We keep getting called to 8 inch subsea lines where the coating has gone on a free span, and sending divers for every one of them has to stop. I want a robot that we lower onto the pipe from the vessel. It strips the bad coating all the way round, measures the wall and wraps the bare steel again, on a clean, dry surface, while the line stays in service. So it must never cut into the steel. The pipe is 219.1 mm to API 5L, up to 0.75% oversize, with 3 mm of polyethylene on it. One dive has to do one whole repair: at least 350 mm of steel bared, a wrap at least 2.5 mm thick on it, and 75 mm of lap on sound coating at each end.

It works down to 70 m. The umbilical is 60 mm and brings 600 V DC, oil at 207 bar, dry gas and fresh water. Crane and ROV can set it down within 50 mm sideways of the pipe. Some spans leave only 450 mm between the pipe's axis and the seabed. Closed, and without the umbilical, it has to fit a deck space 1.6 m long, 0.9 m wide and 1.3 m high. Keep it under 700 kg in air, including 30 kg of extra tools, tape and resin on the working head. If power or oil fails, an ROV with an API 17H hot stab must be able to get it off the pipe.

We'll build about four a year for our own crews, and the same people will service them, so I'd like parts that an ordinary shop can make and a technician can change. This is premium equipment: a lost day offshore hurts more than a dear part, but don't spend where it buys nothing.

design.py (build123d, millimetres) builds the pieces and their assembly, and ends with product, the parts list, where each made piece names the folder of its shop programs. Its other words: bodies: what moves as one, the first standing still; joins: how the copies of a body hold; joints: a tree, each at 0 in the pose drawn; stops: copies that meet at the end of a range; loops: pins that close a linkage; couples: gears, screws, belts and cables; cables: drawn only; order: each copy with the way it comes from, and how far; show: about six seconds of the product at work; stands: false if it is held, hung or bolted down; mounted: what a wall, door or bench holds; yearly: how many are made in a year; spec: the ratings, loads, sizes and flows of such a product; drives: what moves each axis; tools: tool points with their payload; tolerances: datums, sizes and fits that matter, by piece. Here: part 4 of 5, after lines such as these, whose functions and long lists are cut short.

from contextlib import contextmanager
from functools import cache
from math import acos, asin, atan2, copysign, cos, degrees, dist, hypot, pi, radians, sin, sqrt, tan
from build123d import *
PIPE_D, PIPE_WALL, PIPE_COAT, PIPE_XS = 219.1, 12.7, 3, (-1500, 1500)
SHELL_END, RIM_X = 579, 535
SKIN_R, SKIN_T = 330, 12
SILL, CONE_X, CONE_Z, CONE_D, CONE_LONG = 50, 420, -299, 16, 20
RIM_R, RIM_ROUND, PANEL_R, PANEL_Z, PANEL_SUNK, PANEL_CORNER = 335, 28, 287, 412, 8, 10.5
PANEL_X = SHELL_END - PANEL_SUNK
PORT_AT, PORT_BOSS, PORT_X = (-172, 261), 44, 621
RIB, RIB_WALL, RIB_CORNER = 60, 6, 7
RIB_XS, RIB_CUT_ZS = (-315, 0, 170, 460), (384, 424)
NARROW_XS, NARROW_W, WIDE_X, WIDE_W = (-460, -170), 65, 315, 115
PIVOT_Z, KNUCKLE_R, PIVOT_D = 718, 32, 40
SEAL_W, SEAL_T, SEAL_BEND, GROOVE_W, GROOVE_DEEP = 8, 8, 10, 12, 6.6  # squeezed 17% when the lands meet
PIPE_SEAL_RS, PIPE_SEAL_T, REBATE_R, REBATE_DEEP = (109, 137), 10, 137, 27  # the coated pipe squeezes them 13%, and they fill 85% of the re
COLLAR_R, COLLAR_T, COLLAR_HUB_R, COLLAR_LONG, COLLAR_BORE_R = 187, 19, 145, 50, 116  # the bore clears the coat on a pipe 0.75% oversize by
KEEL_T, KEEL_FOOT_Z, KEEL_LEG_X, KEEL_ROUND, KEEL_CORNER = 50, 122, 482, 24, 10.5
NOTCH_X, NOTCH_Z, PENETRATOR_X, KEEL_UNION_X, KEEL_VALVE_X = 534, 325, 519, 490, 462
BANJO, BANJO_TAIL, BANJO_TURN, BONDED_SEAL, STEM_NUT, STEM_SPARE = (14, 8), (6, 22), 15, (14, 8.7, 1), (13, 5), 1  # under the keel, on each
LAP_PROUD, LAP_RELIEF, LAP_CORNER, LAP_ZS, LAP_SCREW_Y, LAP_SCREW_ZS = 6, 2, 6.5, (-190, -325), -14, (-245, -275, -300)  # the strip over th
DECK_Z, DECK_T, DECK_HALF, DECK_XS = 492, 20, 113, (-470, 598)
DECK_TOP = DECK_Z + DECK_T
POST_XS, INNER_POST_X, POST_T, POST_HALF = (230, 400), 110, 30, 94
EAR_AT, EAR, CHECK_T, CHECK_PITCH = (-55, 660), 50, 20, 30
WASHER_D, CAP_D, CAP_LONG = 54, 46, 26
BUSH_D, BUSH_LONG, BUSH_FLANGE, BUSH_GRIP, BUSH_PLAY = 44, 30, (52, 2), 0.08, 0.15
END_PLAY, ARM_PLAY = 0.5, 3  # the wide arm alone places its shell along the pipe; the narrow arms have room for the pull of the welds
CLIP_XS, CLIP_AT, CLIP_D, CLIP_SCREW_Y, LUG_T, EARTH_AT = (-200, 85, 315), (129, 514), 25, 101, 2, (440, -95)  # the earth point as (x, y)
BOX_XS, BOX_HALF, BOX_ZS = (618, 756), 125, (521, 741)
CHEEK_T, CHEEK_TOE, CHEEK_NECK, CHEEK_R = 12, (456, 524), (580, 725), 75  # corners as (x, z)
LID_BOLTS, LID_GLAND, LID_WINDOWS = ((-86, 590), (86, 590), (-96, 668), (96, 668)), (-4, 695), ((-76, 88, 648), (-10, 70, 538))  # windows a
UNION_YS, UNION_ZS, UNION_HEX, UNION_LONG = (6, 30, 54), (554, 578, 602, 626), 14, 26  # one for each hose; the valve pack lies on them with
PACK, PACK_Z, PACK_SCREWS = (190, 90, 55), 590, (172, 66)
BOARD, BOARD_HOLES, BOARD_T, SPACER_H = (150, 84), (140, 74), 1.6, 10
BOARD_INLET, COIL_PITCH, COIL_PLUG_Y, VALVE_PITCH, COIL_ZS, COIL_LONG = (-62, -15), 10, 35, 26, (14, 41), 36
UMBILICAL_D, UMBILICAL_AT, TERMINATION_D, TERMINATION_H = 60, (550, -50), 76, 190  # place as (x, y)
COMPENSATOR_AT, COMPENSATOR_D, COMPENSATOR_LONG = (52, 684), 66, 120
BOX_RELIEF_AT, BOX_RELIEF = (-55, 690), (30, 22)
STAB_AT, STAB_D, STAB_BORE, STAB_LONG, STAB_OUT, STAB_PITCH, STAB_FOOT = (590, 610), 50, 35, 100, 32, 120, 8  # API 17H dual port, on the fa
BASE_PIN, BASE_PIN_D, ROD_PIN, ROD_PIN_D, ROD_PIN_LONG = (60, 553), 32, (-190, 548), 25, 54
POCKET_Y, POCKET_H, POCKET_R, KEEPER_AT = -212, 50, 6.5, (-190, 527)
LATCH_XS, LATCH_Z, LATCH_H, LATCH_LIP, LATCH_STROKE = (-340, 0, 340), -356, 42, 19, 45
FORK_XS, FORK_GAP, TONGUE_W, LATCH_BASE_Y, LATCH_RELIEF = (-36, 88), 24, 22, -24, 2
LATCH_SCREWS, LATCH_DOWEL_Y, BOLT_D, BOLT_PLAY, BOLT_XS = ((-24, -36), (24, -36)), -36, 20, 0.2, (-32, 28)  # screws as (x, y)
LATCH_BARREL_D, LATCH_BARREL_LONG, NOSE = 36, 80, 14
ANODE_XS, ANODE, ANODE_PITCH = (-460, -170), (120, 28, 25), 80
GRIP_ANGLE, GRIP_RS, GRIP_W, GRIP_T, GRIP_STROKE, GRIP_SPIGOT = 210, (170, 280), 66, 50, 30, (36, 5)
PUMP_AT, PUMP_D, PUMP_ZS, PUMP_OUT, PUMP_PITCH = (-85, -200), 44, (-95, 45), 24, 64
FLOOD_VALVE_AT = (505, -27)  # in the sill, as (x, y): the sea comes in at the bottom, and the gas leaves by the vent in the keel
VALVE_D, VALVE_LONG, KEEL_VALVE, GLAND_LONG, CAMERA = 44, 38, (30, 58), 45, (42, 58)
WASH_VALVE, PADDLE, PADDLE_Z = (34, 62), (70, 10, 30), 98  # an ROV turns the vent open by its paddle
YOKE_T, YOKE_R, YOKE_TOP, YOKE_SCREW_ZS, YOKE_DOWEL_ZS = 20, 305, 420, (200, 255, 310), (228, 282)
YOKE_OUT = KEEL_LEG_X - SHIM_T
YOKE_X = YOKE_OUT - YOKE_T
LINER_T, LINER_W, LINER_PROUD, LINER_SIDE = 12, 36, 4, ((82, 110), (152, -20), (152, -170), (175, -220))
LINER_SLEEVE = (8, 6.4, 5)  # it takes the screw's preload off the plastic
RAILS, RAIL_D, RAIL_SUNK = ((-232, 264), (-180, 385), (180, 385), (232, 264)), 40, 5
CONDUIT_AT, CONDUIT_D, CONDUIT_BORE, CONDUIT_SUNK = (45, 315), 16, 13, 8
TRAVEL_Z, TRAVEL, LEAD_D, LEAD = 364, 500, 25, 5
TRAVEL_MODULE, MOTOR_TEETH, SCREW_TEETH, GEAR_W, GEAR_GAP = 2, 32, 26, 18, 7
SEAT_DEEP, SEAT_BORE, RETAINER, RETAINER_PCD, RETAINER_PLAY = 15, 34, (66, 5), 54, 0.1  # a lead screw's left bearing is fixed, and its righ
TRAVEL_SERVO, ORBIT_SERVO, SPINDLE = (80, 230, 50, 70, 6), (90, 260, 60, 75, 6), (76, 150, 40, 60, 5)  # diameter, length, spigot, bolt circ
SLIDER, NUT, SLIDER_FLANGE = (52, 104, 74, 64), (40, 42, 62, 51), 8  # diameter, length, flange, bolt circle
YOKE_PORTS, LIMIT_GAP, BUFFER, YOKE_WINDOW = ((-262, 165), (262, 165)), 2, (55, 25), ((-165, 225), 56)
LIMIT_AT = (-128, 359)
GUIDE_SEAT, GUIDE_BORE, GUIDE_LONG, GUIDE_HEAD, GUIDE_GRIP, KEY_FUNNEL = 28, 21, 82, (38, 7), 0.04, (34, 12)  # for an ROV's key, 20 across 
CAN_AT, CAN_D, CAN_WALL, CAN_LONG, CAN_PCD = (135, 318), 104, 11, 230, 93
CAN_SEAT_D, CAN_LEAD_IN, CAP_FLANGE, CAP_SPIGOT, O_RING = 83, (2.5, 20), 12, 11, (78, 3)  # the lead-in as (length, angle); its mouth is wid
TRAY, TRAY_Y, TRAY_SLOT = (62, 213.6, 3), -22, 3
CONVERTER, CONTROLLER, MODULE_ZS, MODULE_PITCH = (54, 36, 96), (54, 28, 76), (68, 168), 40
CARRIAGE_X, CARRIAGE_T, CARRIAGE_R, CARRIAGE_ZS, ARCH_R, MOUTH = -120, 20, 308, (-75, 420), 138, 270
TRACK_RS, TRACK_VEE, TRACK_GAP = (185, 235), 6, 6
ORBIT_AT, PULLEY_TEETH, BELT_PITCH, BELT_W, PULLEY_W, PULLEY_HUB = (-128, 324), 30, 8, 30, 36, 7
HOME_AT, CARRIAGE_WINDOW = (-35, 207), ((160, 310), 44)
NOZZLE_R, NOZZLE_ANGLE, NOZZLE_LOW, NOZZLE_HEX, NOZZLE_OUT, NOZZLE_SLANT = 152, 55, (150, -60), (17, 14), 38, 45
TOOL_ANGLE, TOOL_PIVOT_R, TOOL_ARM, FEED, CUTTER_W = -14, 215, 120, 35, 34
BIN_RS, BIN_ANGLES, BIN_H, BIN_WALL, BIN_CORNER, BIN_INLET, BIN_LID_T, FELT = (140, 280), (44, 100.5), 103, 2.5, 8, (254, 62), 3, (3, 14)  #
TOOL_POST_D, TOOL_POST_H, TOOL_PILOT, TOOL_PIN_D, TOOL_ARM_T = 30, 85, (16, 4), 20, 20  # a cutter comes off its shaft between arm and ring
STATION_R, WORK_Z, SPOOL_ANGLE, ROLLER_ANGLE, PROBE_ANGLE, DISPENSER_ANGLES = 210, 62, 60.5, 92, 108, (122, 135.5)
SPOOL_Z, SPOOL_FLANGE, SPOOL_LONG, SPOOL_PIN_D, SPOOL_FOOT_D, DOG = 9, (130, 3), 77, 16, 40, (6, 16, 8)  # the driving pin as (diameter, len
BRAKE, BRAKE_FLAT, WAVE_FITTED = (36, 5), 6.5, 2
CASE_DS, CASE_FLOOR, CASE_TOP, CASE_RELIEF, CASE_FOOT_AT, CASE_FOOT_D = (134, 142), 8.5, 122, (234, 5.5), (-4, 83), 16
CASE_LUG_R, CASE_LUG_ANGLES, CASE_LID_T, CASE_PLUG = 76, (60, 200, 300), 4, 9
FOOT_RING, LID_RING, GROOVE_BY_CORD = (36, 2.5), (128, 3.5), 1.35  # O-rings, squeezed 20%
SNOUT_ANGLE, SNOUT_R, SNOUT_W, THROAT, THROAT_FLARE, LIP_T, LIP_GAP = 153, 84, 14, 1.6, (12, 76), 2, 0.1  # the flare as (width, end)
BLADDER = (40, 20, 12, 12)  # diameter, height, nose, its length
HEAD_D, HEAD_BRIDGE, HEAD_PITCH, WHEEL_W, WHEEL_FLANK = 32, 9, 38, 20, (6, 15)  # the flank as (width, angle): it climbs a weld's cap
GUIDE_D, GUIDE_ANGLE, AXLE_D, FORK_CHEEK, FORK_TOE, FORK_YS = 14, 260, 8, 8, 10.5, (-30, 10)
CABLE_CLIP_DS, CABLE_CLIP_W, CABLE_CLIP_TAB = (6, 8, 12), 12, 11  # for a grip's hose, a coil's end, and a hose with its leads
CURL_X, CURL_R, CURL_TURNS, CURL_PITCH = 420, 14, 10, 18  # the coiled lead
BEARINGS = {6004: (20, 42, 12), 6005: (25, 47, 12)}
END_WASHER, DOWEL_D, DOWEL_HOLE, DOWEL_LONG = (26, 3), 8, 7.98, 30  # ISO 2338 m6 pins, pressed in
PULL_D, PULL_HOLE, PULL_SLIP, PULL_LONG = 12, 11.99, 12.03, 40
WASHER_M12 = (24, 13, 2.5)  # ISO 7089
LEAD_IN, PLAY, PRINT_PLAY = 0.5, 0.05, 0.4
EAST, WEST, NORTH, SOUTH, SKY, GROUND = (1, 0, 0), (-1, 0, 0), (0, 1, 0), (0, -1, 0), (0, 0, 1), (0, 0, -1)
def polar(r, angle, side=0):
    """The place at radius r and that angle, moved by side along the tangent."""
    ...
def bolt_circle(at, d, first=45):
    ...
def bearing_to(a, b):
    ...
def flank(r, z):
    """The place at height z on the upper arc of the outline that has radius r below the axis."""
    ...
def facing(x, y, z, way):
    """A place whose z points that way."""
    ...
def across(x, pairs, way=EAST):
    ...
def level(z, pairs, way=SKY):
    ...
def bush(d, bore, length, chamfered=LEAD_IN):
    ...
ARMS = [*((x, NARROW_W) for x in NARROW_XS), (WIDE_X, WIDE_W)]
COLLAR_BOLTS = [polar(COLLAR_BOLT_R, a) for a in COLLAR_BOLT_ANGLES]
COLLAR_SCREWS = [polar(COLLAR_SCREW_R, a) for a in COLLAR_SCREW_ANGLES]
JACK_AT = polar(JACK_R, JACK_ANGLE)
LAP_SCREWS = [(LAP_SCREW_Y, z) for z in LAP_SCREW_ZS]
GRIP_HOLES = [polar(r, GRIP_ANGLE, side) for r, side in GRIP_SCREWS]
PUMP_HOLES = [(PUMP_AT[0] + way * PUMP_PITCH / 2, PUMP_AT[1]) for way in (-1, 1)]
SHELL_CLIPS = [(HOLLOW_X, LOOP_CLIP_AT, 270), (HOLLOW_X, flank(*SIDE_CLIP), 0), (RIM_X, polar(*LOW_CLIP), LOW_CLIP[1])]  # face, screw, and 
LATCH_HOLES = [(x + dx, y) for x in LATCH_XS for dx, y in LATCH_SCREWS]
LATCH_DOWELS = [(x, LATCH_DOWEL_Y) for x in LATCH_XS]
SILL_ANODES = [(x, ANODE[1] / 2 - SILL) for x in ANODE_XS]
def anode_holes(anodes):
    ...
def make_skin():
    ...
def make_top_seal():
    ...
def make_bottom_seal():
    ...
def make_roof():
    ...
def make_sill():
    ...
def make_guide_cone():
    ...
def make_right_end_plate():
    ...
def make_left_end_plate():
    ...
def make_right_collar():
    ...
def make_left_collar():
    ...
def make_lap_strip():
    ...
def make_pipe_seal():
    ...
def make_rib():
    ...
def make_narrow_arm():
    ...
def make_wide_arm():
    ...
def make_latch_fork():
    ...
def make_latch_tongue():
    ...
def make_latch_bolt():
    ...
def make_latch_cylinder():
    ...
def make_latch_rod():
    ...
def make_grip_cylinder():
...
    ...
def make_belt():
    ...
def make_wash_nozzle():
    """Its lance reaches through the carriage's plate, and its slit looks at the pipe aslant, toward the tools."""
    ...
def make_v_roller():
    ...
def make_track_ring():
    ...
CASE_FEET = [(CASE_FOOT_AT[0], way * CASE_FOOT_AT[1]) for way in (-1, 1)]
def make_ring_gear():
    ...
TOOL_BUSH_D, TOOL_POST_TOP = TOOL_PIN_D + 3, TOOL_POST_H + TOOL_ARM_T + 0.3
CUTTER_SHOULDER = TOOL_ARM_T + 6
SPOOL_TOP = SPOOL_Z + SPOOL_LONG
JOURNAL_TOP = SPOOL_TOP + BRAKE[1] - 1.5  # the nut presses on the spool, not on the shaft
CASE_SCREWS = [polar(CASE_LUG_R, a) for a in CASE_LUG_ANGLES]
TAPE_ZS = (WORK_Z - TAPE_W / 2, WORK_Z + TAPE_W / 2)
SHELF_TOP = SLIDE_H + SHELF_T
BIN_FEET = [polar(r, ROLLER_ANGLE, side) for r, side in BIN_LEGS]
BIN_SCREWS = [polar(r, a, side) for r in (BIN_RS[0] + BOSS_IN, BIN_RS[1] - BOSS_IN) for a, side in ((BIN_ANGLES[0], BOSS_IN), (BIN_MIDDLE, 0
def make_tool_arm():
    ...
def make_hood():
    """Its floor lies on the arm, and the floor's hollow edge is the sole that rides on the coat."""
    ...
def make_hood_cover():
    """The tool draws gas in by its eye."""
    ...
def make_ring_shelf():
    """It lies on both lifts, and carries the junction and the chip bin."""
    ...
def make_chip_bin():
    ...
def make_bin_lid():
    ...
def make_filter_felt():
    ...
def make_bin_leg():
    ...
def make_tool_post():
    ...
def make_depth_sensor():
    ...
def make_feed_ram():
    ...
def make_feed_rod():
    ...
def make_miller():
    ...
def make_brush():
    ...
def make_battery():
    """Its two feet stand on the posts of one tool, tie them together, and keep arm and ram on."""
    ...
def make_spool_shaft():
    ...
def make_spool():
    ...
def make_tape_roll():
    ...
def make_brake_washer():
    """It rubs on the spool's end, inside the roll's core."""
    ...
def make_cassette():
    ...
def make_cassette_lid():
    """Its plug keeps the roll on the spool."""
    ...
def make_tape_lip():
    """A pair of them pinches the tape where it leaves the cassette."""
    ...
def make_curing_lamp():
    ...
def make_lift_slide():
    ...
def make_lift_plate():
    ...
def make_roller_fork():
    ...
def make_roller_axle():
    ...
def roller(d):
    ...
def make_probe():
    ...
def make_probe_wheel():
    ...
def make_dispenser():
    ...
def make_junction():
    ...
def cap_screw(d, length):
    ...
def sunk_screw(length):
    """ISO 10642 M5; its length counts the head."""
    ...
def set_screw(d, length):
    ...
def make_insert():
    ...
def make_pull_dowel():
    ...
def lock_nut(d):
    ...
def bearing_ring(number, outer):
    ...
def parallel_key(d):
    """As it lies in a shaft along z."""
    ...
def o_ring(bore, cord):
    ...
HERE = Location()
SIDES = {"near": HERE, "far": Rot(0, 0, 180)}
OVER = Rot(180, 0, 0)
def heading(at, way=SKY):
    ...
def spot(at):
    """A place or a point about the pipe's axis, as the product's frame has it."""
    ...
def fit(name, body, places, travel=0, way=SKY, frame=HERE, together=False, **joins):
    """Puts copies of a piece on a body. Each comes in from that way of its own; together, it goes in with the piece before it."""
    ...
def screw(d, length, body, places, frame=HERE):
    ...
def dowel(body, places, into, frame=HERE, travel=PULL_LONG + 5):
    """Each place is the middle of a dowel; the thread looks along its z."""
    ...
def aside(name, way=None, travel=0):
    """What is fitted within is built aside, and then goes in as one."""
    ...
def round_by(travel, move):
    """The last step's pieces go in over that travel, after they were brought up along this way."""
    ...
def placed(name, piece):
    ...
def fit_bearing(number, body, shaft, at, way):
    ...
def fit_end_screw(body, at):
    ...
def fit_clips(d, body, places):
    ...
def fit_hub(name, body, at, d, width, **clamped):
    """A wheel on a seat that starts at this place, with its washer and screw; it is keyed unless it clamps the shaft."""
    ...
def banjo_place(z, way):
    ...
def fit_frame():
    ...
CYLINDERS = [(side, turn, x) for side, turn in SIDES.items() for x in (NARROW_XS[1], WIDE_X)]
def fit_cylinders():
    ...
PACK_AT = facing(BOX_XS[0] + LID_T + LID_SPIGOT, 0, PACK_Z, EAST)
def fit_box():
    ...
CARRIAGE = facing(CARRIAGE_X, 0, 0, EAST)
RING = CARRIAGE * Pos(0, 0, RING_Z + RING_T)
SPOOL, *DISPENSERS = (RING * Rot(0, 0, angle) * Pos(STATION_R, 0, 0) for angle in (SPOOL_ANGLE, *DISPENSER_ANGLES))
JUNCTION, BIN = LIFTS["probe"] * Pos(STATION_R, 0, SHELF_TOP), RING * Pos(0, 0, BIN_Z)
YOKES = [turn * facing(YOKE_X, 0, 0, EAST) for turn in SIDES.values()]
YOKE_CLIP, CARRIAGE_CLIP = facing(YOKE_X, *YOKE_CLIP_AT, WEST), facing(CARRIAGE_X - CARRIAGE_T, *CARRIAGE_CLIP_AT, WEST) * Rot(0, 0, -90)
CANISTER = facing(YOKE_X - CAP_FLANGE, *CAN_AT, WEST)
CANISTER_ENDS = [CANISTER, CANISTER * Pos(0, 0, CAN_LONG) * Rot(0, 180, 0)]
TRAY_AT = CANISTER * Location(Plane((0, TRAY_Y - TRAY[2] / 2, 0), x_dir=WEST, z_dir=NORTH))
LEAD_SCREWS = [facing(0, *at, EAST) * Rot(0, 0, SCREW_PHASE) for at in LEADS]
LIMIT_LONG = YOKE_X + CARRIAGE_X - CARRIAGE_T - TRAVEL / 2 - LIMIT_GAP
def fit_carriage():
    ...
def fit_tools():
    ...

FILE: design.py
def fit_cassette():
    fit("Spool shaft", "ring", SPOOL, 25)
    fit("Foot O-ring", "ring", SPOOL * Pos(0, 0, CASE_FLOOR / 2), JOURNAL_TOP + 25)
    with aside("cassette", EAST, CASE_TOP + 10):
        case = fit("Cassette", "ring", SPOOL)
        fit("Insert M4", "ring", level(CASE_TOP, CASE_SCREWS), 12, frame=SPOOL, press=case)
        fit("Liner sleeve", "ring", level(0, CASE_FEET), 10, GROUND, SPOOL)
        for way in (-1, 1):
            fit("Tape lip", "ring", SPOOL * Rot(0, 0, SNOUT_ANGLE) * facing(SNOUT_R, way * (SNOUT_W + LIP_GAP) / 4, WORK_Z, EAST), 10, glue=case)
    screw(6, 16, "ring", level(LINER_SLEEVE[2], CASE_FEET), SPOOL)
    with aside("spool", EAST, CASE_TOP + 10):
        spool = fit("Spool", "spool", SPOOL * Pos(0, 0, SPOOL_Z))
        fit("Driving pin", "spool", SPOOL * facing(SPOOL_PIN_D / 2 + 1, 0, SPOOL_Z + DOG[2], EAST), DOG[1], press=spool)
    for name, z in (("Brake washer", 0), ("Wave spring", BRAKE[1]), ("Lock nut M12", BRAKE[1] + WAVE_FITTED)):
        fit(name, "ring", SPOOL * Pos(0, 0, SPOOL_TOP + z), 45)
    fit("Tape roll", "spool", SPOOL * Pos(0, 0, TAPE_ZS[0]), CASE_TOP)
    top = SPOOL * Pos(0, 0, CASE_TOP)
    with aside("cassette lid", EAST, 20):
        lid = fit("Cassette lid", "ring", top)
        fit("Lid O-ring", "ring", top * Pos(0, 0, -CASE_PLUG / 2 - 0.5), 15, GROUND)
        fit("Resin bladder", "ring", top * Pos(0, 0, CASE_LID_T), 20, glue=lid)
    screw(4, 10, "ring", level(CASE_LID_T, CASE_SCREWS), top)


def fit_bin():
    fit("Bin leg", "ring", level(SHELF_TOP, BIN_FEET), 15, frame=RING)
    with aside("chip bin", EAST, 130):
        chips = fit("Chip bin", "ring", BIN)
        fit("Insert M4", "ring", level(BIN_H, BIN_SCREWS), 12, frame=BIN, press=chips)
        fit("Liner sleeve", "ring", level(0, BIN_FEET), 10, GROUND, BIN)
    screw(6, 16, "ring", level(LINER_SLEEVE[2], BIN_FEET), BIN)
    with aside("bin lid", EAST, 20):
        fit("Filter felt", "ring", BIN * Pos(0, 0, BIN_H - FELT[0]), 10, GROUND, glue=fit("Bin lid", "ring", BIN * Pos(0, 0, BIN_H)))
    screw(4, 10, "ring", level(BIN_H + BIN_LID_T, BIN_SCREWS), BIN)


def fit_canister():
    fit("Canister tube", "frame", CANISTER)
    for k, end in enumerate(CANISTER_ENDS):
        if k:
            with aside("tray", WEST, CAN_LONG):
                fit("Tray", "frame", TRAY_AT)
                for name, z in zip(("Converter", "Controller"), MODULE_ZS):
                    fit(name, "frame", TRAY_AT * Pos(0, z, TRAY[2]), 20)
                screw(3, 8, "frame", level(0, MODULE_SCREWS, GROUND), TRAY_AT)
        with aside(f"canister cap {k + 1}", heading(end, GROUND), 30):
            fit("Canister cap", "frame", end)
            fit("O-ring", "frame", end * Pos(0, 0, CAP_SPIGOT / 2), 15)
            fit("Penetrator", "frame", end * facing(0, 0, -CAP_FLANGE, GROUND), 30)
    screw(5, 25, "frame", level(-CAP_FLANGE, bolt_circle((0, 0), CAN_PCD, 0), GROUND), CANISTER_ENDS[1])


def fit_machine():
    fit_carriage()
    fit_tools()
    rails = fit("Rail", "frame", across(-YOKE_X - RAIL_SUNK, RAILS), 2 * YOKE_X - 280)
    fit("Conduit", "frame", facing(-YOKE_X - CONDUIT_SUNK, *CONDUIT_AT, EAST), YOKE_X)
    for at, rail in zip(RAILS[1:3], rails[1:3]):
        for collar, travel in ((facing(BUFFER_XS[0], *at, WEST), 80), (facing(BUFFER_XS[1], *at, EAST), 270)):
            fit("Buffer collar", "frame", collar, travel)
        side = copysign(1, at[0])
        fit("Collar pin", "frame", [facing(x, at[0] - side * BUFFER[0] / 2, at[1], (0, side, 0)) for x in BUFFER_PIN_XS], BUFFER[0] + 5, press=rail)
    for end, yoke, fittings in zip((1, -1), YOKES, (("Camera", "Radio"), ("Camera", "Sensor head"))):
        with aside(f"yoke {'right' if end > 0 else 'left'}", (end, 0, 0), 330):
            plate = fit("Yoke", "frame", yoke)
            fit("Landing liner", "frame", yoke * Pos(0, 0, -LINER_T), 20, GROUND)
            fit("Liner sleeve", "frame", level(0, LINER_SCREWS, GROUND), LINER_T + 3, frame=yoke)
            screw(6, 16, "frame", level(-LINER_SLEEVE[2], LINER_SCREWS, GROUND), yoke)
            for k, at in enumerate(LEADS, 1):
                fit_bearing(6004, "frame", f"lead screw {k}", facing(SHOULDER_XS[end > 0], *at, (end, 0, 0)), GROUND)
            for name, at in zip((*fittings, "Limit switch"), (*YOKE_PORTS, LIMIT_AT)):
                fit(name, "frame", yoke * facing(*at, 0, GROUND), 30)
            if end < 0:
                fit("Bearing retainer", "frame", level(0, LEADS), 20, GROUND, yoke)
                screw(5, 16, "frame", level(-RETAINER[1], RETAINER_SCREWS, GROUND), yoke)
            else:
                fit("Key guide", "frame", yoke * Pos(*ORBIT_AT, YOKE_T), GUIDE_LONG + 5, press=plate)
                fit_clips(CABLE_CLIP_DS[1], "frame", [YOKE_CLIP])
                fit("Travel servo", "frame", yoke * Pos(0, TRAVEL_Z), 60, GROUND)
                fit("Travel servo shaft", "travel rotor", yoke * Pos(0, TRAVEL_Z), together=True)
                screw(6, 30, "frame", level(YOKE_T, bolt_circle((0, TRAVEL_Z), TRAVEL_SERVO[3])), yoke)
                with aside("canister", WEST, 60):
                    fit_canister()
                screw(5, 45, "frame", level(YOKE_T, bolt_circle(CAN_AT, CAN_PCD, 0)), yoke)
        screw(10, 25, "frame", level(YOKE_T - 10, RAILS), yoke)
    fit_hub("Motor gear", "travel rotor", facing(GEAR_X, 0, TRAVEL_Z, EAST), 16, GEAR_W)
    for k, lead in enumerate(LEAD_SCREWS, 1):
        fit("Gear spacer", f"lead screw {k}", lead * Pos(0, 0, SHOULDER_XS[1] + BEARINGS[6004][2]), 40)
        fit_hub("Screw gear", f"lead screw {k}", lead * Pos(0, 0, GEAR_X), 16, GEAR_W)
        fit_end_screw(f"lead screw {k}", lead * Pos(0, 0, SHOULDER_XS[0] - BEARINGS[6004][2]) * OVER)


# Shells
GRIPS = [(side, turn * facing(end * (RIM_X - GRIP_T / 2), 0, 0, EAST) * Rot(0, 0, GRIP_ANGLE) * (HERE if end > 0 else OVER), end) for side, turn in SIDES.items() for end in (1, -1)]
LATCHES = [SIDES["far"] * facing(x + FORK_XS[1], 0, LATCH_Z, EAST) for x in LATCH_XS]
PUMP = facing(RIM_X, *PUMP_AT, WEST)


def shell_clips(side, end):
    """The size and the places of the clips on a shell's own right (1) or left (-1) end plate; only the grip's hose runs down the left one."""
    places = [SIDES[side] * facing(end * x, *at, (-end, 0, 0)) * Rot(0, 0, end * (90 - angle)) for x, at, angle in SHELL_CLIPS]
    return (CABLE_CLIP_DS[2], places) if end > 0 else (CABLE_CLIP_DS[0], places[:2])


def fit_shell(side, turn):
    body = f"{side} shell"
    skin = fit("Skin", body, turn)
    sill = fit("Sill", body, turn, 60, NORTH, weld=skin)
    roof = fit("Roof", body, turn, 40, weld=skin)
    plates = [fit(name, body, turn, 60, way, weld=[skin, sill, roof]) for name, way in (("Right end plate", EAST), ("Left end plate", WEST))]
    fit("Rib", body, [Pos(x, 0, 0) for x in RIB_XS], 340, SOUTH, turn, weld=skin)
    for x, width in ARMS:
        arm = fit("Wide arm" if width == WIDE_W else "Narrow arm", body, turn * Pos(x, 0, 0), 420, SOUTH, weld=[skin, roof])
        fit("Pivot bush", body, [facing(x - way * width / 2, 0, PIVOT_Z, (way, 0, 0)) for way in (1, -1)], BUSH_LONG + 5, GROUND, turn, press=arm)
    for name, land, y in (("Top seal", roof, -KEEL_T / 2), ("Bottom seal", sill, 0)):
        fit(name, body, turn * facing(0, y + SEAL_T - GROOVE_DEEP, 0, SOUTH), 20, GROUND, glue=land)
    fit("Guide cone", body, turn * facing(CONE_X, 0, CONE_Z, NORTH), 20)
    for end, plate, collar in zip((1, -1), plates, ("Right collar", "Left collar")):
        out, inward = (end, 0, 0), (-end, 0, 0)
        for k in range(2):
            x = end * (PANEL_X + (k + 0.5) * PIPE_SEAL_T) - PIPE_SEAL_T / 2
            plate = fit("Pipe seal", body, turn * facing(x, 0, 0, EAST), 30, (0, 0, end), glue=plate)
        fit(collar, body, turn, 40, out)
        screw(10, 35, body, across(end * (PANEL_X + COLLAR_T), COLLAR_BOLTS, out), turn)
        screw(8, 25, body, across(end * (PANEL_X + COLLAR_T - 9), COLLAR_SCREWS, out), turn)
        screw(8, 16, body, facing(end * (PANEL_X + COLLAR_T), *JACK_AT, out), turn)
        d, clips = shell_clips(side, end)
        fit_clips(d, body, clips)
        round_by(70, heading(turn, (0, 350, 0)))
        fit("Discharge valve" if (side, end) == ("near", 1) else "Relief valve", body, turn * facing(end * RIM_X, *PORT_AT, inward), 25)
    fit("Lap strip", body, turn, 30, EAST)
    fit("Sunk screw M5x25", body, across(SHELL_END + LAP_PROUD, LAP_SCREWS), 30, frame=turn)
    for k, (carrier, at, end) in enumerate(GRIPS, 1):
        if carrier == side:
            with aside(f"grip {k}", heading(turn, (-end, 0, 0)), 60):
                fit("Grip cylinder", body, at)
                fit("Grip rod", f"grip {k}", at, together=True)
                shoe = fit("Grip shoe", f"grip {k}", at, 25, WEST)
                fit("Grip pad", f"grip {k}", at, 20, WEST, glue=shoe)
            screw(8, 55, body, across(end * (RIM_X - GRIP_T + 9), GRIP_HOLES, (-end, 0, 0)), turn)
            round_by(70, heading(turn, (0, 350, 0)))
    if side == "near":
        fit("Drain pump", body, PUMP, 40)
        round_by(40, (0, 250, 150))
        screw(8, 25, body, across(RIM_X - 10, PUMP_HOLES, WEST))
        round_by(70, (0, 250, 150))
    fit("Flood valve", body, turn * Pos(*FLOOD_VALVE_AT, SILL - RIM_R), 25)
    fit("Latch tongue" if side == "near" else "Latch fork", body, [Pos(x, 0, 0) for x in LATCH_XS], 40, GROUND, turn)
    dowel(body, level(-RIM_R, LATCH_DOWELS, GROUND), sill, turn, LATCH_H + PULL_LONG)
    screw(12, 50, body, level(13 - RIM_R - LATCH_H, LATCH_HOLES, GROUND), turn)
    fit("Anode", body, level(-RIM_R, SILL_ANODES, GROUND), 40, frame=turn)
    screw(8, 30, body, level(10 - RIM_R - ANODE[2], anode_holes(SILL_ANODES), GROUND), turn)


def fit_pivots():
    for turn in SIDES.values():
        for name, thick, ways in (("Thrust washer", WASHER_T, (1, -1)), ("Thin thrust washer", THIN_WASHER_T, (-1, 1))):
            fit(name, "frame", [facing(x + way * (POST_T + END_PLAY + thick) / 2 - thick / 2, 0, PIVOT_Z, EAST) for x, way in zip(POST_XS, ways)], 70, NORTH, turn)
        fit("Pivot pin", "frame", turn * facing(PIVOT_XS[0], 0, PIVOT_Z, EAST), PIVOT_XS[1] - PIVOT_XS[0] + 5)
        for x, way in zip(PIVOT_XS, (WEST, EAST)):
            fit("Pin cap", "frame", turn * facing(x, 0, PIVOT_Z, way), 20)
            screw(12, 30, "frame", turn * facing(x + way[0] * (CAP_LONG - 13), 0, PIVOT_Z, way))
            round_by(46, (0, 0, 80))
    for side, turn, x in CYLINDERS:
        name, face = ("Long rod pin", x - WIDE_W / 2) if x == WIDE_X else ("Rod pin", x - NARROW_W / 2)
        fit(name, f"{side} shell", turn * facing(face, *ROD_PIN, EAST), 90, GROUND)
        fit("End washer", f"{side} shell", turn * facing(face, *KEEPER_AT, WEST), 10)
        screw(6, 12, f"{side} shell", turn * facing(face - END_WASHER[1], *KEEPER_AT, WEST))
    for k, at in enumerate(LATCHES, 1):
        with aside(f"latch {k}", heading(at), FORK_XS[1] - BOLT_XS[0] + 3):
            fit("Latch cylinder", "far shell", at)
            fit("Latch rod", f"latch {k}", at, together=True)
            fit("Latch bolt", f"latch {k}", at * Pos(0, 0, BOLT_XS[0] - FORK_XS[1]), 20, GROUND)


fit_frame()
with aside("tool machine", NORTH, 360):
    fit_machine()
for turn in SIDES.values():
    fit("Yoke shim", "frame", turn * facing(YOKE_OUT, 0, 0, EAST), 400, (0, -1, 0))
    dowel("frame", across(YOKE_OUT, [(0, z) for z in YOKE_DOWEL_ZS], WEST), "Keel-1", turn)
    round_by(60, (0, 0, -650))
    screw(12, 45, "frame", across(YOKE_X, [(0, z) for z in YOKE_SCREW_ZS], WEST), turn)
    round_by(60, (0, 0, -650))
fit_cylinders()
for side, turn in SIDES.items():
    with aside(f"{side} shell", heading(turn, SOUTH), 480):
        fit_shell(side, turn)
fit_pivots()
fit_box()
fit("Pipe", "frame", facing(0, 0, 0, EAST), SHELL_END + 100 - PIPE_XS[0])  # in use the open robot is lowered over the pipe

if __name__ == "__main__":
    assembly = Compound(children=[
        *placed("Skin", make_skin()),  # Skin
        *placed("Roof", make_roof()),  # Roof
        *placed("Sill", make_sill()),  # Sill
        *placed("Right end plate", make_right_end_plate()),  # Right end plate
        *placed("Left end plate", make_left_end_plate()),  # Left end plate
        *placed("Rib", make_rib()),  # Rib
        *placed("Narrow arm", make_narrow_arm()),  # Narrow arm
        *placed("Wide arm", make_wide_arm()),  # Wide arm
        *placed("Keel", make_keel()),  # Keel
        *placed("Saddle", make_saddle()),  # Saddle
        *placed("Grip pad", make_grip_pad()),  # Grip pad
        *placed("Key seal", make_key_seal()),  # Key seal
        *placed("Collar key", make_collar_key()),  # Collar key
        *placed("Seam strip", make_seam_strip()),  # Seam strip
        *placed("Penetrator", cartridge(34, GLAND_LONG, 24, 20)),  # Penetrator
        *placed("Deck", make_deck()),  # Deck
        *placed("Inner post", make_inner_post()),  # Inner post
        *placed("Pivot post", make_pivot_post()),  # Pivot post
        *placed("Pull dowel", make_pull_dowel()),  # Pull dowel
        *placed("Washer M12", bush(*WASHER_M12, 0)),  # Washer M12
        *placed("Keel union", hose_union(KEEL_STEM)),  # Keel union
        *placed("Hose union", hose_union()),  # Hose union
        *placed("Hot stab", make_hot_stab()),  # Hot stab
        *placed("Umbilical termination", make_termination()),  # Umbilical termination
        *placed("Anode", make_anode()),  # Anode
        *placed("Hose clip", make_hose_clip()),  # Hose clip
        *placed("Cable clip 6", cable_clip(6)),  # Cable clip 6
        *placed("Cable clip 8", cable_clip(8)),  # Cable clip 8
        *placed("Cable clip 12", cable_clip(12)),  # Cable clip 12
        *placed("Clip screw with thread lock", cap_screw(5, 10)),  # Clip screw with thread lock
        *placed("Earth lug", make_earth_lug()),  # Earth lug
        *placed("Lug screw with thread lock", cap_screw(6, 16)),  # Lug screw with thread lock
        *placed("Near cheek", make_near_cheek()),  # Near cheek
        *placed("Far cheek", make_far_cheek()),  # Far cheek
        *placed("Beam", make_beam()),  # Beam
        *placed("Check valve block", make_check_block()),  # Check valve block
        *placed("Carriage plate", make_carriage_plate()),  # Carriage plate
        *placed("Rail bearing", flanged_slider(RAIL_D, *SLIDER)),  # Rail bearing
        *placed("Lead nut", flanged_slider(LEAD_D, *NUT)),  # Lead nut
        *placed("Lead screw", make_lead_screw()),  # Lead screw
        *placed("Pinion housing", make_pinion_housing()),  # Pinion housing
        *placed("Bearing 6005 outer ring", bearing_ring(6005, outer=True)),  # Bearing 6005 outer ring
        *placed("Bearing 6005 inner ring", bearing_ring(6005, outer=False)),  # Bearing 6005 inner ring
        *placed("Pinion", make_pinion()),  # Pinion
        *placed("Key 6x28", parallel_key(20)),  # Key 6x28
        *placed("Pulley", pulley(keyed=True)),  # Pulley
        *placed("End washer", make_end_washer()),  # End washer
        *placed("Hub screw with thread lock", cap_screw(6, 16)),  # Hub screw with thread lock
        *placed("Clamping pulley", pulley(keyed=False)),  # Clamping pulley
        *placed("Orbit servo", make_orbit_servo()),  # Orbit servo
        *placed("Orbit servo shaft", motor_shaft(-PULLEY_Z, 20, SEAT_LONG)),  # Orbit servo shaft
        *placed("Belt tensioner", make_belt_tensioner()),  # Belt tensioner
        *placed("Lock nut M10", lock_nut(10)),  # Lock nut M10
        *placed("Belt", make_belt()),  # Belt
        *placed("Home sensor", cartridge(30, 30, 20, CARRIAGE_T + TRACK_GAP - LIMIT_GAP)),  # Home sensor
        *placed("Track ring", make_track_ring()),  # Track ring

        *placed("V roller", make_v_roller()),  # V roller
        *placed("Ring gear", make_ring_gear()),  # Ring gear
        *placed("Dowel pin", bush(DOWEL_D + 0.01, 0, DOWEL_LONG, 0.8)),  # Dowel pin
        *placed("Tool post", make_tool_post()),  # Tool post
        *placed("Tool arm", make_tool_arm()),  # Tool arm
        *placed("Tool arm bush", bush(TOOL_BUSH_D + BUSH_GRIP, TOOL_PIN_D + PLAY, TOOL_ARM_T)),  # Tool arm bush
        *placed("Spindle motor", motor(*SPINDLE)),  # Spindle motor
        *placed("Spindle shaft", motor_shaft(CUTTER_SHOULDER, 16, CUTTER_W - 0.5)),  # Spindle shaft
        *placed("Key 5x12", parallel_key(16)),  # Key 5x12
        *placed("Coating miller", make_miller()),  # Coating miller
        *placed("Feed ram", make_feed_ram()),  # Feed ram
        *placed("Feed rod", make_feed_rod()),  # Feed rod
        *placed("Wire brush", make_brush()),  # Wire brush
        *placed("Depth sensor", make_depth_sensor()),  # Depth sensor
        *placed("Battery", make_battery()),  # Battery
        *placed("Lift slide", make_lift_slide()),  # Lift slide
        *placed("Lift plate", make_lift_plate()),  # Lift plate
        *placed("Thickness probe", make_probe()),  # Thickness probe
        *placed("Probe wheel", make_probe_wheel()),  # Probe wheel
        *placed("Set screw", set_screw(6, 12)),  # Set screw
        *placed("Roller fork", make_roller_fork()),  # Roller fork
        *placed("Pressure roller axle", make_roller_axle()),  # Pressure roller axle
        *placed("Pressure roller", roller(HEAD_D)),  # Pressure roller
        *placed("Guide roller axle", make_roller_axle()),  # Guide roller axle
        *placed("Guide roller", roller(GUIDE_D)),  # Guide roller
        *placed("Spool shaft", make_spool_shaft()),  # Spool shaft
        *placed("Spool", make_spool()),  # Spool
        *placed("Driving pin", bush(DOG[0] + 0.01, 0, DOG[1], 0.6)),  # Driving pin
        *placed("Tape roll", make_tape_roll()),  # Tape roll
        *placed("Brake washer", make_brake_washer()),  # Brake washer
        *placed("Wave spring", bush(24, 13, WAVE_FITTED, 0)),  # Wave spring
        *placed("Lock nut M12", lock_nut(12)),  # Lock nut M12
        *placed("Ring junction", make_junction()),  # Ring junction
        *placed("Camera", cartridge(*CAMERA, 20, YOKE_T)),  # Camera
        *placed("Dispenser", make_dispenser()),  # Dispenser
        *placed("Hood", make_hood()),  # Hood
        *placed("Hood cover", make_hood_cover()),  # Hood cover
        *placed("Ring shelf", make_ring_shelf()),  # Ring shelf
        *placed("Bin leg", make_bin_leg()),  # Bin leg
        *placed("Chip bin", make_chip_bin()),  # Chip bin
        *placed("Bin lid", make_bin_lid()),  # Bin lid
        *placed("Filter felt", make_filter_felt()),  # Filter felt
        *placed("Insert M4", make_insert()),  # Insert M4
        *placed("Cassette", make_cassette()),  # Cassette
        *placed("Cassette lid", make_cassette_lid()),  # Cassette lid
        *placed("Tape lip", make_tape_lip()),  # Tape lip
        *placed("Foot O-ring", o_ring(*FOOT_RING)),  # Foot O-ring
        *placed("Lid O-ring", o_ring(*LID_RING)),  # Lid O-ring
        *placed("Resin bladder", cartridge(*BLADDER)),  # Resin bladder
        *placed("Curing lamp", make_curing_lamp()),  # Curing lamp
        *placed("Rail", make_rail()),  # Rail
        *placed("Conduit", make_conduit()),  # Conduit
        *placed("Buffer collar", make_buffer_collar()),  # Buffer collar
        *placed("Collar pin", bush(DOWEL_D + 0.01, 0, BUFFER[0], 0.8)),  # Collar pin
        *placed("Yoke", make_yoke()),  # Yoke
        *placed("Landing liner", make_landing_liner()),  # Landing liner
        *placed("Liner sleeve", bush(*LINER_SLEEVE, 0)),  # Liner sleeve
        *placed("Bearing 6004 outer ring", bearing_ring(6004, outer=True)),  # Bearing 6004 outer ring
        *placed("Bearing 6004 inner ring", bearing_ring(6004, outer=False)),  # Bearing 6004 inner ring
        *placed("Gas valve", cartridge(*KEEL_VALVE, 20, YOKE_T)),  # Gas valve
        *placed("Vent valve", make_vent_valve()),  # Vent valve
        *placed("Wash valve", cartridge(*WASH_VALVE, 24, 20)),  # Wash valve
        *placed("Wash nozzle", make_wash_nozzle()),  # Wash nozzle
        *placed("Banjo", make_banjo()),  # Banjo
        *placed("Bonded seal", bush(*BONDED_SEAL, 0)),  # Bonded seal
        *placed("Stem nut", make_stem_nut()),  # Stem nut
        *placed("Yoke shim", make_yoke_shim()),  # Yoke shim
        *placed("Key guide", make_key_guide()),  # Key guide
        *placed("Bearing retainer", make_bearing_retainer()),  # Bearing retainer
        *placed("Gear spacer", make_gear_spacer()),  # Gear spacer
        *placed("Radio", cartridge(*CAMERA, 20, YOKE_T)),  # Radio
        *placed("Limit switch", cartridge(30, LIMIT_LONG, 20, YOKE_T)),  # Limit switch
        *placed("Travel servo", motor(*TRAVEL_SERVO)),  # Travel servo
        *placed("Travel servo shaft", motor_shaft(YOKE_T + GEAR_GAP, 16, GEAR_W - 0.5)),  # Travel servo shaft
        *placed("Canister tube", make_canister_tube()),  # Canister tube
        *placed("Canister cap", make_canister_cap()),  # Canister cap
        *placed("O-ring", o_ring(*O_RING)),  # O-ring
        *placed("Tray", make_tray()),  # Tray
        *placed("Converter", module(*CONVERTER)),  # Converter
        *placed("Controller", module(*CONTROLLER)),  # Controller
        *placed("Sensor head", cartridge(36, 50, 20, YOKE_T)),  # Sensor head
        *placed("Motor gear", make_motor_gear()),  # Motor gear
        *placed("Screw gear", make_screw_gear()),  # Screw gear
        *placed("Swing cylinder", make_swing_cylinder()),  # Swing cylinder
        *placed("Swing rod", make_swing_rod()),  # Swing rod
        *placed("Short base pin", make_short_base_pin()),  # Short base pin
        *placed("Eye spacer", make_eye_spacer()),  # Eye spacer
        *placed("Long base pin", make_long_base_pin()),  # Long base pin
        *placed("Pivot bush", make_pivot_bush()),  # Pivot bush
        *placed("Top seal", make_top_seal()),  # Top seal
        *placed("Bottom seal", make_bottom_seal()),  # Bottom seal
        *placed("Guide cone", make_guide_cone()),  # Guide cone
        *placed("Pipe seal", make_pipe_seal()),  # Pipe seal
        *placed("Right collar", make_right_collar()),  # Right collar
        *placed("Discharge valve", cartridge(VALVE_D, VALVE_LONG, 20, 15)),  # Discharge valve
        *placed("Left collar", make_left_collar()),  # Left collar
        *placed("Lap strip", make_lap_strip()),  # Lap strip
        *placed("Flood valve", cartridge(VALVE_D, VALVE_LONG, 20, 15)),  # Flood valve
        *placed("Grip cylinder", make_grip_cylinder()),  # Grip cylinder
        *placed("Grip rod", make_grip_rod()),  # Grip rod
        *placed("Grip shoe", make_grip_shoe()),  # Grip shoe
        *placed("Drain pump", make_pump()),  # Drain pump
        *placed("Latch tongue", make_latch_tongue()),  # Latch tongue
        *placed("Relief valve", cartridge(VALVE_D, VALVE_LONG, 20, 15)),  # Relief valve
        *placed("Latch fork", make_latch_fork()),  # Latch fork
        *placed("Thrust washer", make_thrust_washer()),  # Thrust washer
        *placed("Thin thrust washer", make_thin_thrust_washer()),  # Thin thrust washer
        *placed("Pivot pin", make_pivot_pin()),  # Pivot pin
        *placed("Pin cap", make_pin_cap()),  # Pin cap
        *placed("Rod pin", make_rod_pin()),  # Rod pin
        *placed("Long rod pin", make_long_rod_pin()),  # Long rod pin
        *placed("Latch cylinder", make_latch_cylinder()),  # Latch cylinder
        *placed("Latch rod", make_latch_rod()),  # Latch rod
        *placed("Latch bolt", make_latch_bolt()),  # Latch bolt
        *placed("Compensator", cartridge(COMPENSATOR_D, COMPENSATOR_LONG, 20, 18)),  # Compensator
        *placed("Box relief valve", cartridge(*BOX_RELIEF, 20, 18)),  # Box relief valve
        *placed("Box lid", make_box_lid()),  # Box lid
        *placed("Valve pack", make_valve_pack()),  # Valve pack
        *placed("Board spacer", make_board_spacer()),  # Board spacer
        *placed("Valve driver board", make_valve_driver_board()),  # Valve driver board
        *placed("Box gasket", make_box_gasket()),  # Box gasket
        *placed("Box", make_box()),  # Box
        *placed("Box plate", make_box_plate()),  # Box plate
        *placed("Pipe", make_pipe()),  # Pipe
        *placed("Screw M3x6", cap_screw(3, 6)),  # Screw M3x6
        *placed("Screw M3x8", cap_screw(3, 8)),  # Screw M3x8
        *placed("Screw M4x10", cap_screw(4, 10)),  # Screw M4x10
        *placed("Screw M5x12", cap_screw(5, 12)),  # Screw M5x12
        *placed("Screw M5x16", cap_screw(5, 16)),  # Screw M5x16
        *placed("Screw M5x25", cap_screw(5, 25)),  # Screw M5x25
        *placed("Screw M5x45", cap_screw(5, 45)),  # Screw M5x45
        *placed("Screw M6x12", cap_screw(6, 12)),  # Screw M6x12
        *placed("Screw M6x16", cap_screw(6, 16)),  # Screw M6x16
        *placed("Screw M6x20", cap_screw(6, 20)),  # Screw M6x20
        *placed("Screw M6x30", cap_screw(6, 30)),  # Screw M6x30
        *placed("Screw M6x60", cap_screw(6, 60)),  # Screw M6x60
        *placed("Screw M6x130", cap_screw(6, 130)),  # Screw M6x130
        *placed("Screw M8x16", cap_screw(8, 16)),  # Screw M8x16
        *placed("Screw M8x20", cap_screw(8, 20)),  # Screw M8x20
        *placed("Screw M8x25", cap_screw(8, 25)),  # Screw M8x25
        *placed("Screw M8x30", cap_screw(8, 30)),  # Screw M8x30
        *placed("Screw M8x35", cap_screw(8, 35)),  # Screw M8x35
        *placed("Screw M8x45", cap_screw(8, 45)),  # Screw M8x45
        *placed("Screw M8x55", cap_screw(8, 55)),  # Screw M8x55
        *placed("Screw M8x60", cap_screw(8, 60)),  # Screw M8x60
        *placed("Screw M10x25", cap_screw(10, 25)),  # Screw M10x25
        *placed("Screw M10x35", cap_screw(10, 35)),  # Screw M10x35
        *placed("Screw M10x140", cap_screw(10, 140)),  # Screw M10x140
        *placed("Screw M12x30", cap_screw(12, 30)),  # Screw M12x30
        *placed("Screw M12x45", cap_screw(12, 45)),  # Screw M12x45
        *placed("Screw M12x50", cap_screw(12, 50)),  # Screw M12x50
        *placed("Screw M12x80", cap_screw(12, 80)),  # Screw M12x80
        *placed("Sunk screw M5x25", sunk_screw(25)),  # Sunk screw M5x25
        *placed("Sunk screw M5x35", sunk_screw(35)),  # Sunk screw M5x35
    ])


# ---------------------------------------------------------------- cables and hoses but for the umbilical

CABLES = []
UMBILICAL_XZ = ((550, 820), (540, 950), (495, 1090), (410, 1235), (270, 1330), (95, 1380), (-85, 1375), (-310, 1320), (-545, 1205), (-795, 1040), (-1050, 885), (-1320, 810), (-1590, 810), (-1870, 895), (-2105, 1070), (-2280, 1345))
HOSE_D = 6
# Beyond a check block or the first latch a twin hose is drawn as one line, and the cylinders' sensor leads are strapped to their hoses


def on(body, *points, frame=HERE):
    """Stations of a cable on one body: a point, or a point and the way in which the cable runs there."""
    return [(body, (frame * Pos(p[:3])).position, Vector(heading(frame, p[3])) if len(p) > 3 else None) for p in points]


def cable(d, *runs, finish="black rubber"):
    stations, through = [station for run in runs for station in run], []
    for k, (body, point, way) in enumerate(stations):
        if way is None:
            way = sum(((b[1] - a[1]).normalized() for a, b in zip(stations[max(k - 1, 0) : k + 1], stations[max(k, 1) : k + 2])), Vector())
        through.append([body, spot(point), [round(v, 3) + 0 for v in way.normalized()]])
    CABLES.append({"d": d, "finish": finish, "through": through})


def through_clip(body, d, at, way):
    """Straight through the eye of the clip at this place, along its x (1) or against it (-1)."""
    return on(body, *[(edge * way * CABLE_CLIP_W / 2, *clip_eye(d), (way, 0, 0)) for edge in (-1, 1)], frame=at)


def from_union(column, row):
    return on("frame", (BOX_XS[0] - UNION_LONG, UNION_YS[column], UNION_ZS[row], WEST), (540, UNION_YS[column], UNION_ZS[row], WEST))


def twin(column, row, *runs):
    """Two hoses, from this union and the one above it, which then run one over the other."""
    for k in range(2):
        cable(HOSE_D, from_union(column, row + k), [(body, point + Vector(0, 0, (k - 0.5) * HOSE_D), way) for run in runs for body, point, way in run])


def along_the_deck(y, z, to):
    """Down from the box and through the hose clips, at that place in their eyes."""
    return on("frame", (475, 85 + y, 555 + z), (425, 120 + y, 530 + z), *[(x, CLIP_AT[0] + y, CLIP_AT[1] + z, WEST) for x in (360, to)])


def ring_point(r, angle, z):
    return (*polar(r, angle), z)


cable(UMBILICAL_D, on("frame", (*UMBILICAL_AT, DECK_TOP + TERMINATION_H, SKY), *[(x, UMBILICAL_AT[1], z) for x, z in UMBILICAL_XZ]), finish="#9fb4d0 plastic")

# On the deck
BOX_GLAND = (BOX_XS[0] - GLAND_LONG, *LID_GLAND)
GLAND_TOP, GLAND_FOOT = DECK_Z + GLAND_LONG, DECK_Z - 20
POT_X = UMBILICAL_AT[0] - TERMINATION_D / 2
CHECK_IN, CHECK_OUT = ((POST_XS[1] + POST_T / 2 + CHECK_T / 2, EAR_AT[0] + y, EAR_AT[1] + z) for y, z in (polar(EAR / 2 - 4, 225), polar(EAR / 2 - 1, 315)))
for row in (2, 3):  # oil and return
    cable(8, from_union(0, row), on("frame", (POT_X, UNION_YS[0], UNION_ZS[row], WEST), (POT_X - 28, UNION_YS[0] - 28, UNION_ZS[row], SOUTH), (POT_X, UMBILICAL_AT[1], UNION_ZS[row], EAST)))
cable(8, on("frame", (POT_X, UMBILICAL_AT[1], 555, WEST), (476, -42, 580), (492, -14, 606), (PENETRATOR_X, 0, 575, GROUND), (PENETRATOR_X, 0, GLAND_TOP, GROUND)))  # power, earth, fibre and stop
cable(HOSE_D, on("frame", (POT_X, UMBILICAL_AT[1], 575, WEST), (480, -42, 590), (466, -20, 595), (KEEL_VALVE_X, 0, DECK_Z + KEEL_VALVE[1], GROUND)), finish="#c9a227 plastic")  # gas
cable(4, on("frame", (POT_X, UMBILICAL_AT[1], 535, WEST), (490, -70, 528), (EARTH_AT[0] + 24, EARTH_AT[1], DECK_TOP + 3, WEST)), finish="#7fae2f plastic")  # earth
cable(8, on("frame", (*BOX_GLAND, WEST), (530, -6, 655), (PENETRATOR_X, 0, GLAND_TOP, GROUND)))  # 24 V and CAN
cable(4, on("frame", (PENETRATOR_X, 0, GLAND_TOP, SKY), (506, 22, 556), (478, 34, 546), (KEEL_VALVE_X, KEEL_VALVE[0] / 2 - 4, 535, SOUTH)))  # to the gas valve
for y, x, d in ((-7, KEEL_VALVE_X, KEEL_VALVE[0]), (7, PENETRATOR_X, WASH_VALVE[0])):  # from the same penetrator to the vent valve and the wash valve
    cable(4, on("frame", (PENETRATOR_X, 0, GLAND_TOP, SKY), (508, 32, 560)), along_the_deck(y, -6, -380), on("frame", (-x, 70, 535, SOUTH), (-x, d / 2 - 4, 535, SOUTH)))
wash = on("frame", (POT_X, UMBILICAL_AT[1], 640, WEST), (490, -20, 645), (484, 45, 600))  # fresh water, then dry gas
cable(8, wash, along_the_deck(0, -8, -380), on("frame", (-470, 85, 565), (-508, 30, 605), (-PENETRATOR_X, 0, DECK_Z + WASH_VALVE[1], GROUND)), finish="#3f78b5 plastic")
twin(0, 0, on("frame", (480, -22, 570), (440, -78, 592), (425, -92, 617), (*CHECK_IN, (0, 1, 1))))  # near swing
twin(1, 0, along_the_deck(-6, 0, -360), on("frame", (-425, 116, 548), (-426, 96, 612), (-CHECK_IN[0], -CHECK_IN[1], CHECK_IN[2], (0, -1, 1))))  # far swing
cable(HOSE_D, from_union(1, 2), on("frame", (502, 16, 585), (KEEL_UNION_X, 0, DECK_Z + UNION_LONG, GROUND)))  # right grips
cable(HOSE_D, from_union(1, 3), along_the_deck(0, 9, -380), on("frame", (-455, 85, 560), (-484, 22, 570), (-KEEL_UNION_X, 0, DECK_Z + UNION_LONG, GROUND)))  # left grips
for row in (2, 3):  # from the hot stab
    z, y = UNION_ZS[row], DECK_HALF + CHEEK_T + STAB_OUT
    cable(HOSE_D, from_union(2, row), on("frame", (518, 80, z, NORTH), (518, y - 26, z, NORTH), (STAB_AT[0] - STAB_D / 2, y, z, EAST)))
for turn, narrow, wide in ((SIDES["near"], 1, 2), (SIDES["far"], 3, 4)):  # each check block feeds the two cylinders of its own shell
    behind_post = on("frame", (*CHECK_OUT, (0, 1, -1)), (428, 15, 615), (405, 68, 618), frame=turn)
    under_beam = on("frame", (310, 72, 615), (264, 30, 612), (260, -40, 610), (228, -76, 606), (110, -80, 602), (45, -55, 578), (25, 0, 570), (-20, 58, 578), (-110, 80, 602), (-160, 66, 600), frame=turn)
    cable(HOSE_D, behind_post, on(f"swing barrel {wide}", (335, 72, 600), (WIDE_X, 30, 592, SOUTH), frame=turn))
    cable(HOSE_D, behind_post, under_beam, on(f"swing barrel {narrow}", (NARROW_XS[1], 30, 592, SOUTH), frame=turn))

# To the latches, down a rib of the far shell, which floods freely; the hose wears a spiral guard where it passes the rib's edges
RIB_CORE = SKIN_R + RIB / 2
IN_THE_RIB = [(RIB_XS[2], *at) for at in (flank(RIB_CORE, 390), flank(RIB_CORE, 200), *(polar(RIB_CORE, a) for a in (180, 200, 220, 240)))]
SLACK_ON_THE_ROOF = ((60, -150, 470), (200, -150, 466, EAST), (235, -178, 466, SOUTH), (205, -204, 468))
LATCH_PORT = FORK_XS[1] + LATCH_BARREL_LONG
twin(2, 0, along_the_deck(6, 0, 60), on("far shell", *SLACK_ON_THE_ROOF, (RIB_XS[2], -222, 474), (RIB_XS[2], -258, 445), *IN_THE_RIB, (RIB_XS[2], -80, -345), (150, -LATCH_BARREL_D / 2, LATCH_Z, NORTH), frame=SIDES["far"]))
cable(HOSE_D, on("far shell", (LATCH_PORT - 6, -LATCH_BARREL_D / 2, LATCH_Z, SOUTH), (200, -52, -350, EAST), (300, -55, -348, EAST), (430, -55, -348, EAST), (LATCH_XS[2] + 130, -LATCH_BARREL_D / 2, LATCH_Z, NORTH), frame=SIDES["far"]))
cable(HOSE_D, on("far shell", (125, -LATCH_BARREL_D / 2, LATCH_Z, SOUTH), (88, -55, -348, WEST), (-80, -56, -352, WEST), (-140, -48, -366), (LATCH_XS[0] + LATCH_PORT - 6, -15, -366, NORTH), frame=SIDES["far"]))

# In the box
BOARD_TOP = PACK[2] + SPACER_H + BOARD_T
cable(5, on("frame", (BOX_XS[0] + 20, *LID_GLAND, EAST), (700, -8, 712), (735, -40, 670)), on("frame", (BOARD_INLET[0], 20, BOARD_TOP + 27), (BOARD_INLET[0], BOARD_INLET[1] - 6, BOARD_TOP, GROUND), frame=PACK_AT))
for k, (x, z) in enumerate(COILS):
    plug, top = COIL_PITCH * (k - 5.5), PACK[1] / 2 + COIL_LONG
    cable(2.5, on("frame", (plug, COIL_PLUG_Y, BOARD_TOP, SKY), (plug, COIL_PLUG_Y + 15, BOARD_TOP + 18, NORTH), (x, top + 14, z + 16, GROUND), (x, top, z, SOUTH), frame=PACK_AT))

# Inside the shells
CAN_OUT, CAN_IN = (YOKE_X + GLAND_LONG, *CAN_AT), (YOKE_X - CAN_LONG - 2 * CAP_FLANGE - GLAND_LONG, *CAN_AT)


def from_gland(end, side):
    """Down the keel's bore at that end, and out of its notch toward that side."""
    return on("frame", (end * PENETRATOR_X, 0, GLAND_FOOT, GROUND), (end * PENETRATOR_X, 0, 434, GROUND), (end * 522, side * 36, 402, (0, side, -0.3)))


def down_the_shell(end, side):
    """From the keel to a shell's first clip, in a hanging loop that is long enough for the swing, and on down its end plate to the second."""
    way, body = -1 if side == "near" else 1, f"{side} shell"
    d, clips = shell_clips(side, -way * end)
    loop = on(body, *[(end * x, way * y, z) for x, y, z in ((526, 52, 285), (526, 82, 250), (526, 112, 285), (541, 114, 368))])
    return loop + through_clip(body, d, clips[0], way * end) + on(body, (end * 549, way * 208, 355)) + through_clip(body, d, clips[1], way * end)


def round_the_grip(side):
    d, clips = shell_clips(side, 1)
    return on(f"{side} shell", *[(526, *polar(302, a)) for a in (185, 210)], frame=SIDES[side]) + through_clip(f"{side} shell", d, clips[2], 1)


for side, at, end in GRIPS:
    way = -1 if side == "near" else 1
    x = -way * end
    banjo = SIDES["near" if x > 0 else "far"] * banjo_place(BANJO_ZS[way * x > 0], way * x)
    stem = on("frame", (BANJO_TAIL[1], 0, BANJO[1] / 2, EAST), frame=banjo) + on("frame", (x * 507, way * 44, 410), (x * 522, way * 58, 380))
    cable(HOSE_D, stem, down_the_shell(x, side), on(f"{side} shell", (sum(GRIP_RS) / 2, -end * GRIP_W / 2, 0, (0, end, 0)), frame=at))
# The left end's leads enter the conduit, and run in one loom to the canister and its controller
LOOM_IN, CAN_BEND = (-YOKE_OUT - 18, *CONDUIT_AT), (528, 111, 313, (0, 1, 0.4))  # the leads turn into the canister inside the far end plate's swing
cable(10, on("frame", (*LOOM_IN, EAST), (YOKE_OUT, *CONDUIT_AT, EAST), (512, 62, 310), CAN_BEND, (*CAN_OUT, WEST)))
for (side, turn), end in zip(SIDES.items(), (1, -1)):
    valve = on(f"{side} shell", (500, -138, -270), (470, -100, -284), (460, -52, -276), (FLOOD_VALVE_AT[0] - VALVE_D / 2, FLOOD_VALVE_AT[1], -268, EAST), frame=turn)
    start = from_gland(1, -1) if end > 0 else on("frame", (*LOOM_IN, WEST), (-508, 56, 350), (-518, 42, 385), (-526, 38, 355))
    cable(5, start, down_the_shell(end, side), round_the_grip(side), valve)
PUMP_X, PUMP_SIDE = RIM_X - PUMP_OUT, PUMP_AT[0] - PUMP_D / 2
cable(5, from_gland(1, -1), down_the_shell(1, "near"), round_the_grip("near"), on("near shell", (PUMP_X, PUMP_SIDE, -250, NORTH)))
cable(16, on("near shell", (PUMP_X, PUMP_SIDE, -225, SOUTH), *[(500, *polar(298, a)) for a in (228, 210, 185)], (505, -272, 100), (515, -196, 165), (515, PORT_AT[0], PORT_AT[1] - VALVE_D / 2, SKY)))
for at in (*YOKE_PORTS, LIMIT_AT):
    side, low = 1 if at[0] > 0 else -1, at[1] < 300
    rising = [(503, at[0] - side * 22, at[1] + 4), (500, side * 150, 200), (512, side * 90, 285)] if low else [(514, at[0] - side * 20, at[1] + 2)]
    crossing = [(522, side * 40, 342), (522, -side * 30, 342)]
    cable(5, on("frame", (YOKE_OUT, *at, EAST), *rising, *crossing * (side > 0), frame=SIDES["far"]), on("frame", (*LOOM_IN, EAST)))
    cable(5, on("frame", (YOKE_OUT, *at, EAST), *rising, *crossing * (side < 0), CAN_BEND, (*CAN_OUT, WEST)))
cable(8, from_gland(1, 1), on("frame", (526, 100, 385), (528, 135, 344, GROUND), (*CAN_OUT, WEST)))
for z0, z1 in ((8, MODULE_ZS[0] - CONVERTER[2] / 2), (MODULE_ZS[0] + CONVERTER[2] / 2, MODULE_ZS[1] - CONTROLLER[2] / 2), (MODULE_ZS[1] + CONTROLLER[2] / 2, CAN_LONG - 8)):
    cable(8, on("frame", (0, 0, z0, SKY), (0, 0, z1, SKY), frame=CANISTER))
cable(6, on("frame", (*CAN_IN, WEST), (141, 112, 322), (155, 55, 332), (195, 8, 362), (YOKE_X - TRAVEL_SERVO[1], 0, TRAVEL_Z, EAST)))

# To the carriage. Lead and wash hose are coiled round the conduit, one on each side, and stretch over the whole travel. The lead's turns are drawn gathered at the yoke's end, and the hose straight
SERVO_SIDE, COIL_AT = ORBIT_AT[0] + ORBIT_SERVO[0] / 2, (CONDUIT_AT[0], CONDUIT_AT[1] - CURL_R)
CURL = [(-CURL_PITCH * a / 360, *polar(CURL_R, 180 - a)) for a in range(0, 360 * CURL_TURNS - 90, 60)]
cable(
    8,
    on("frame", (*CAN_IN, WEST), (138, 108, 312, SOUTH), (175, 76, 302), (260, 70, 298), (380, 76, 292), (430, 90, 280, EAST)),
    through_clip("frame", CABLE_CLIP_DS[1], YOKE_CLIP, 1),
    on("frame", (438, 36, 292)),
    on("frame", *CURL, frame=Pos(CURL_X, *CONDUIT_AT)),
    on("frame", (CURL_X - CURL_PITCH * (CURL_TURNS + 1), *COIL_AT, WEST)),
    on("carriage", (CARRIAGE_X + 50, *COIL_AT, WEST), (CARRIAGE_X + 20, 10, 312), (CARRIAGE_X + 20, SERVO_SIDE, ORBIT_AT[1], SOUTH)),
)
BEHIND = -CARRIAGE_T - NOZZLE_HEX[1] / 2
cable(5, on("carriage", (SERVO_SIDE, ORBIT_AT[1], 8, EAST), (-40, 326, 8), (10, 333, 10), (45, 333, 14), (100, 320, 30), (*CARRIAGE_WINDOW[0], -10, GROUND), (120, 275, BEHIND), (60, 205, BEHIND - 10), (10, 200, -65), (-20, 205, -74), (*HOME_AT, -CARRIAGE_T - 30, SKY), frame=CARRIAGE))
to_the_coil = on("frame", (-PENETRATOR_X, 0, GLAND_FOOT, GROUND), (-PENETRATOR_X, 0, 420, GROUND), (-505, 0, 378), (-YOKE_OUT, 0, TRAVEL_Z, EAST), (-454, 8, 340, (0, 0.3, -1)), (-454, 26, 308), (-434, *COIL_AT, EAST))
off_the_coil = on("carriage", (*COIL_AT, -46, SKY), frame=CARRIAGE) + through_clip("carriage", CABLE_CLIP_DS[1], CARRIAGE_CLIP, 1)  # the hose's four turns of 56 close up between yoke and carriage
cable(8, to_the_coil, off_the_coil, on("carriage", (66, 190, BEHIND), (*polar(NOZZLE_R + NOZZLE_HEX[0] / 2, NOZZLE_ANGLE), BEHIND), frame=CARRIAGE), finish="#3f78b5 plastic")
for a, b in zip(NOZZLES, NOZZLES[1:]):  # from nozzle to nozzle, behind the carriage's arch
    between = [polar(NOZZLE_R - 2, angle) for angle in range(0, 181, 15) if bearing_to((0, 0), a) + 8 < angle < bearing_to((0, 0), b) % 360 - 8]
    ends = [(Vector(at) + (Vector(to) - Vector(at)).normalized() * NOZZLE_HEX[0] / 2) for at, to in ((a, between[0]), (b, between[-1]))]
    cable(8, on("carriage", *[(x, y, BEHIND) for x, y, *_ in (ends[0], *between, ends[1])], frame=CARRIAGE), finish="#3f78b5 plastic")
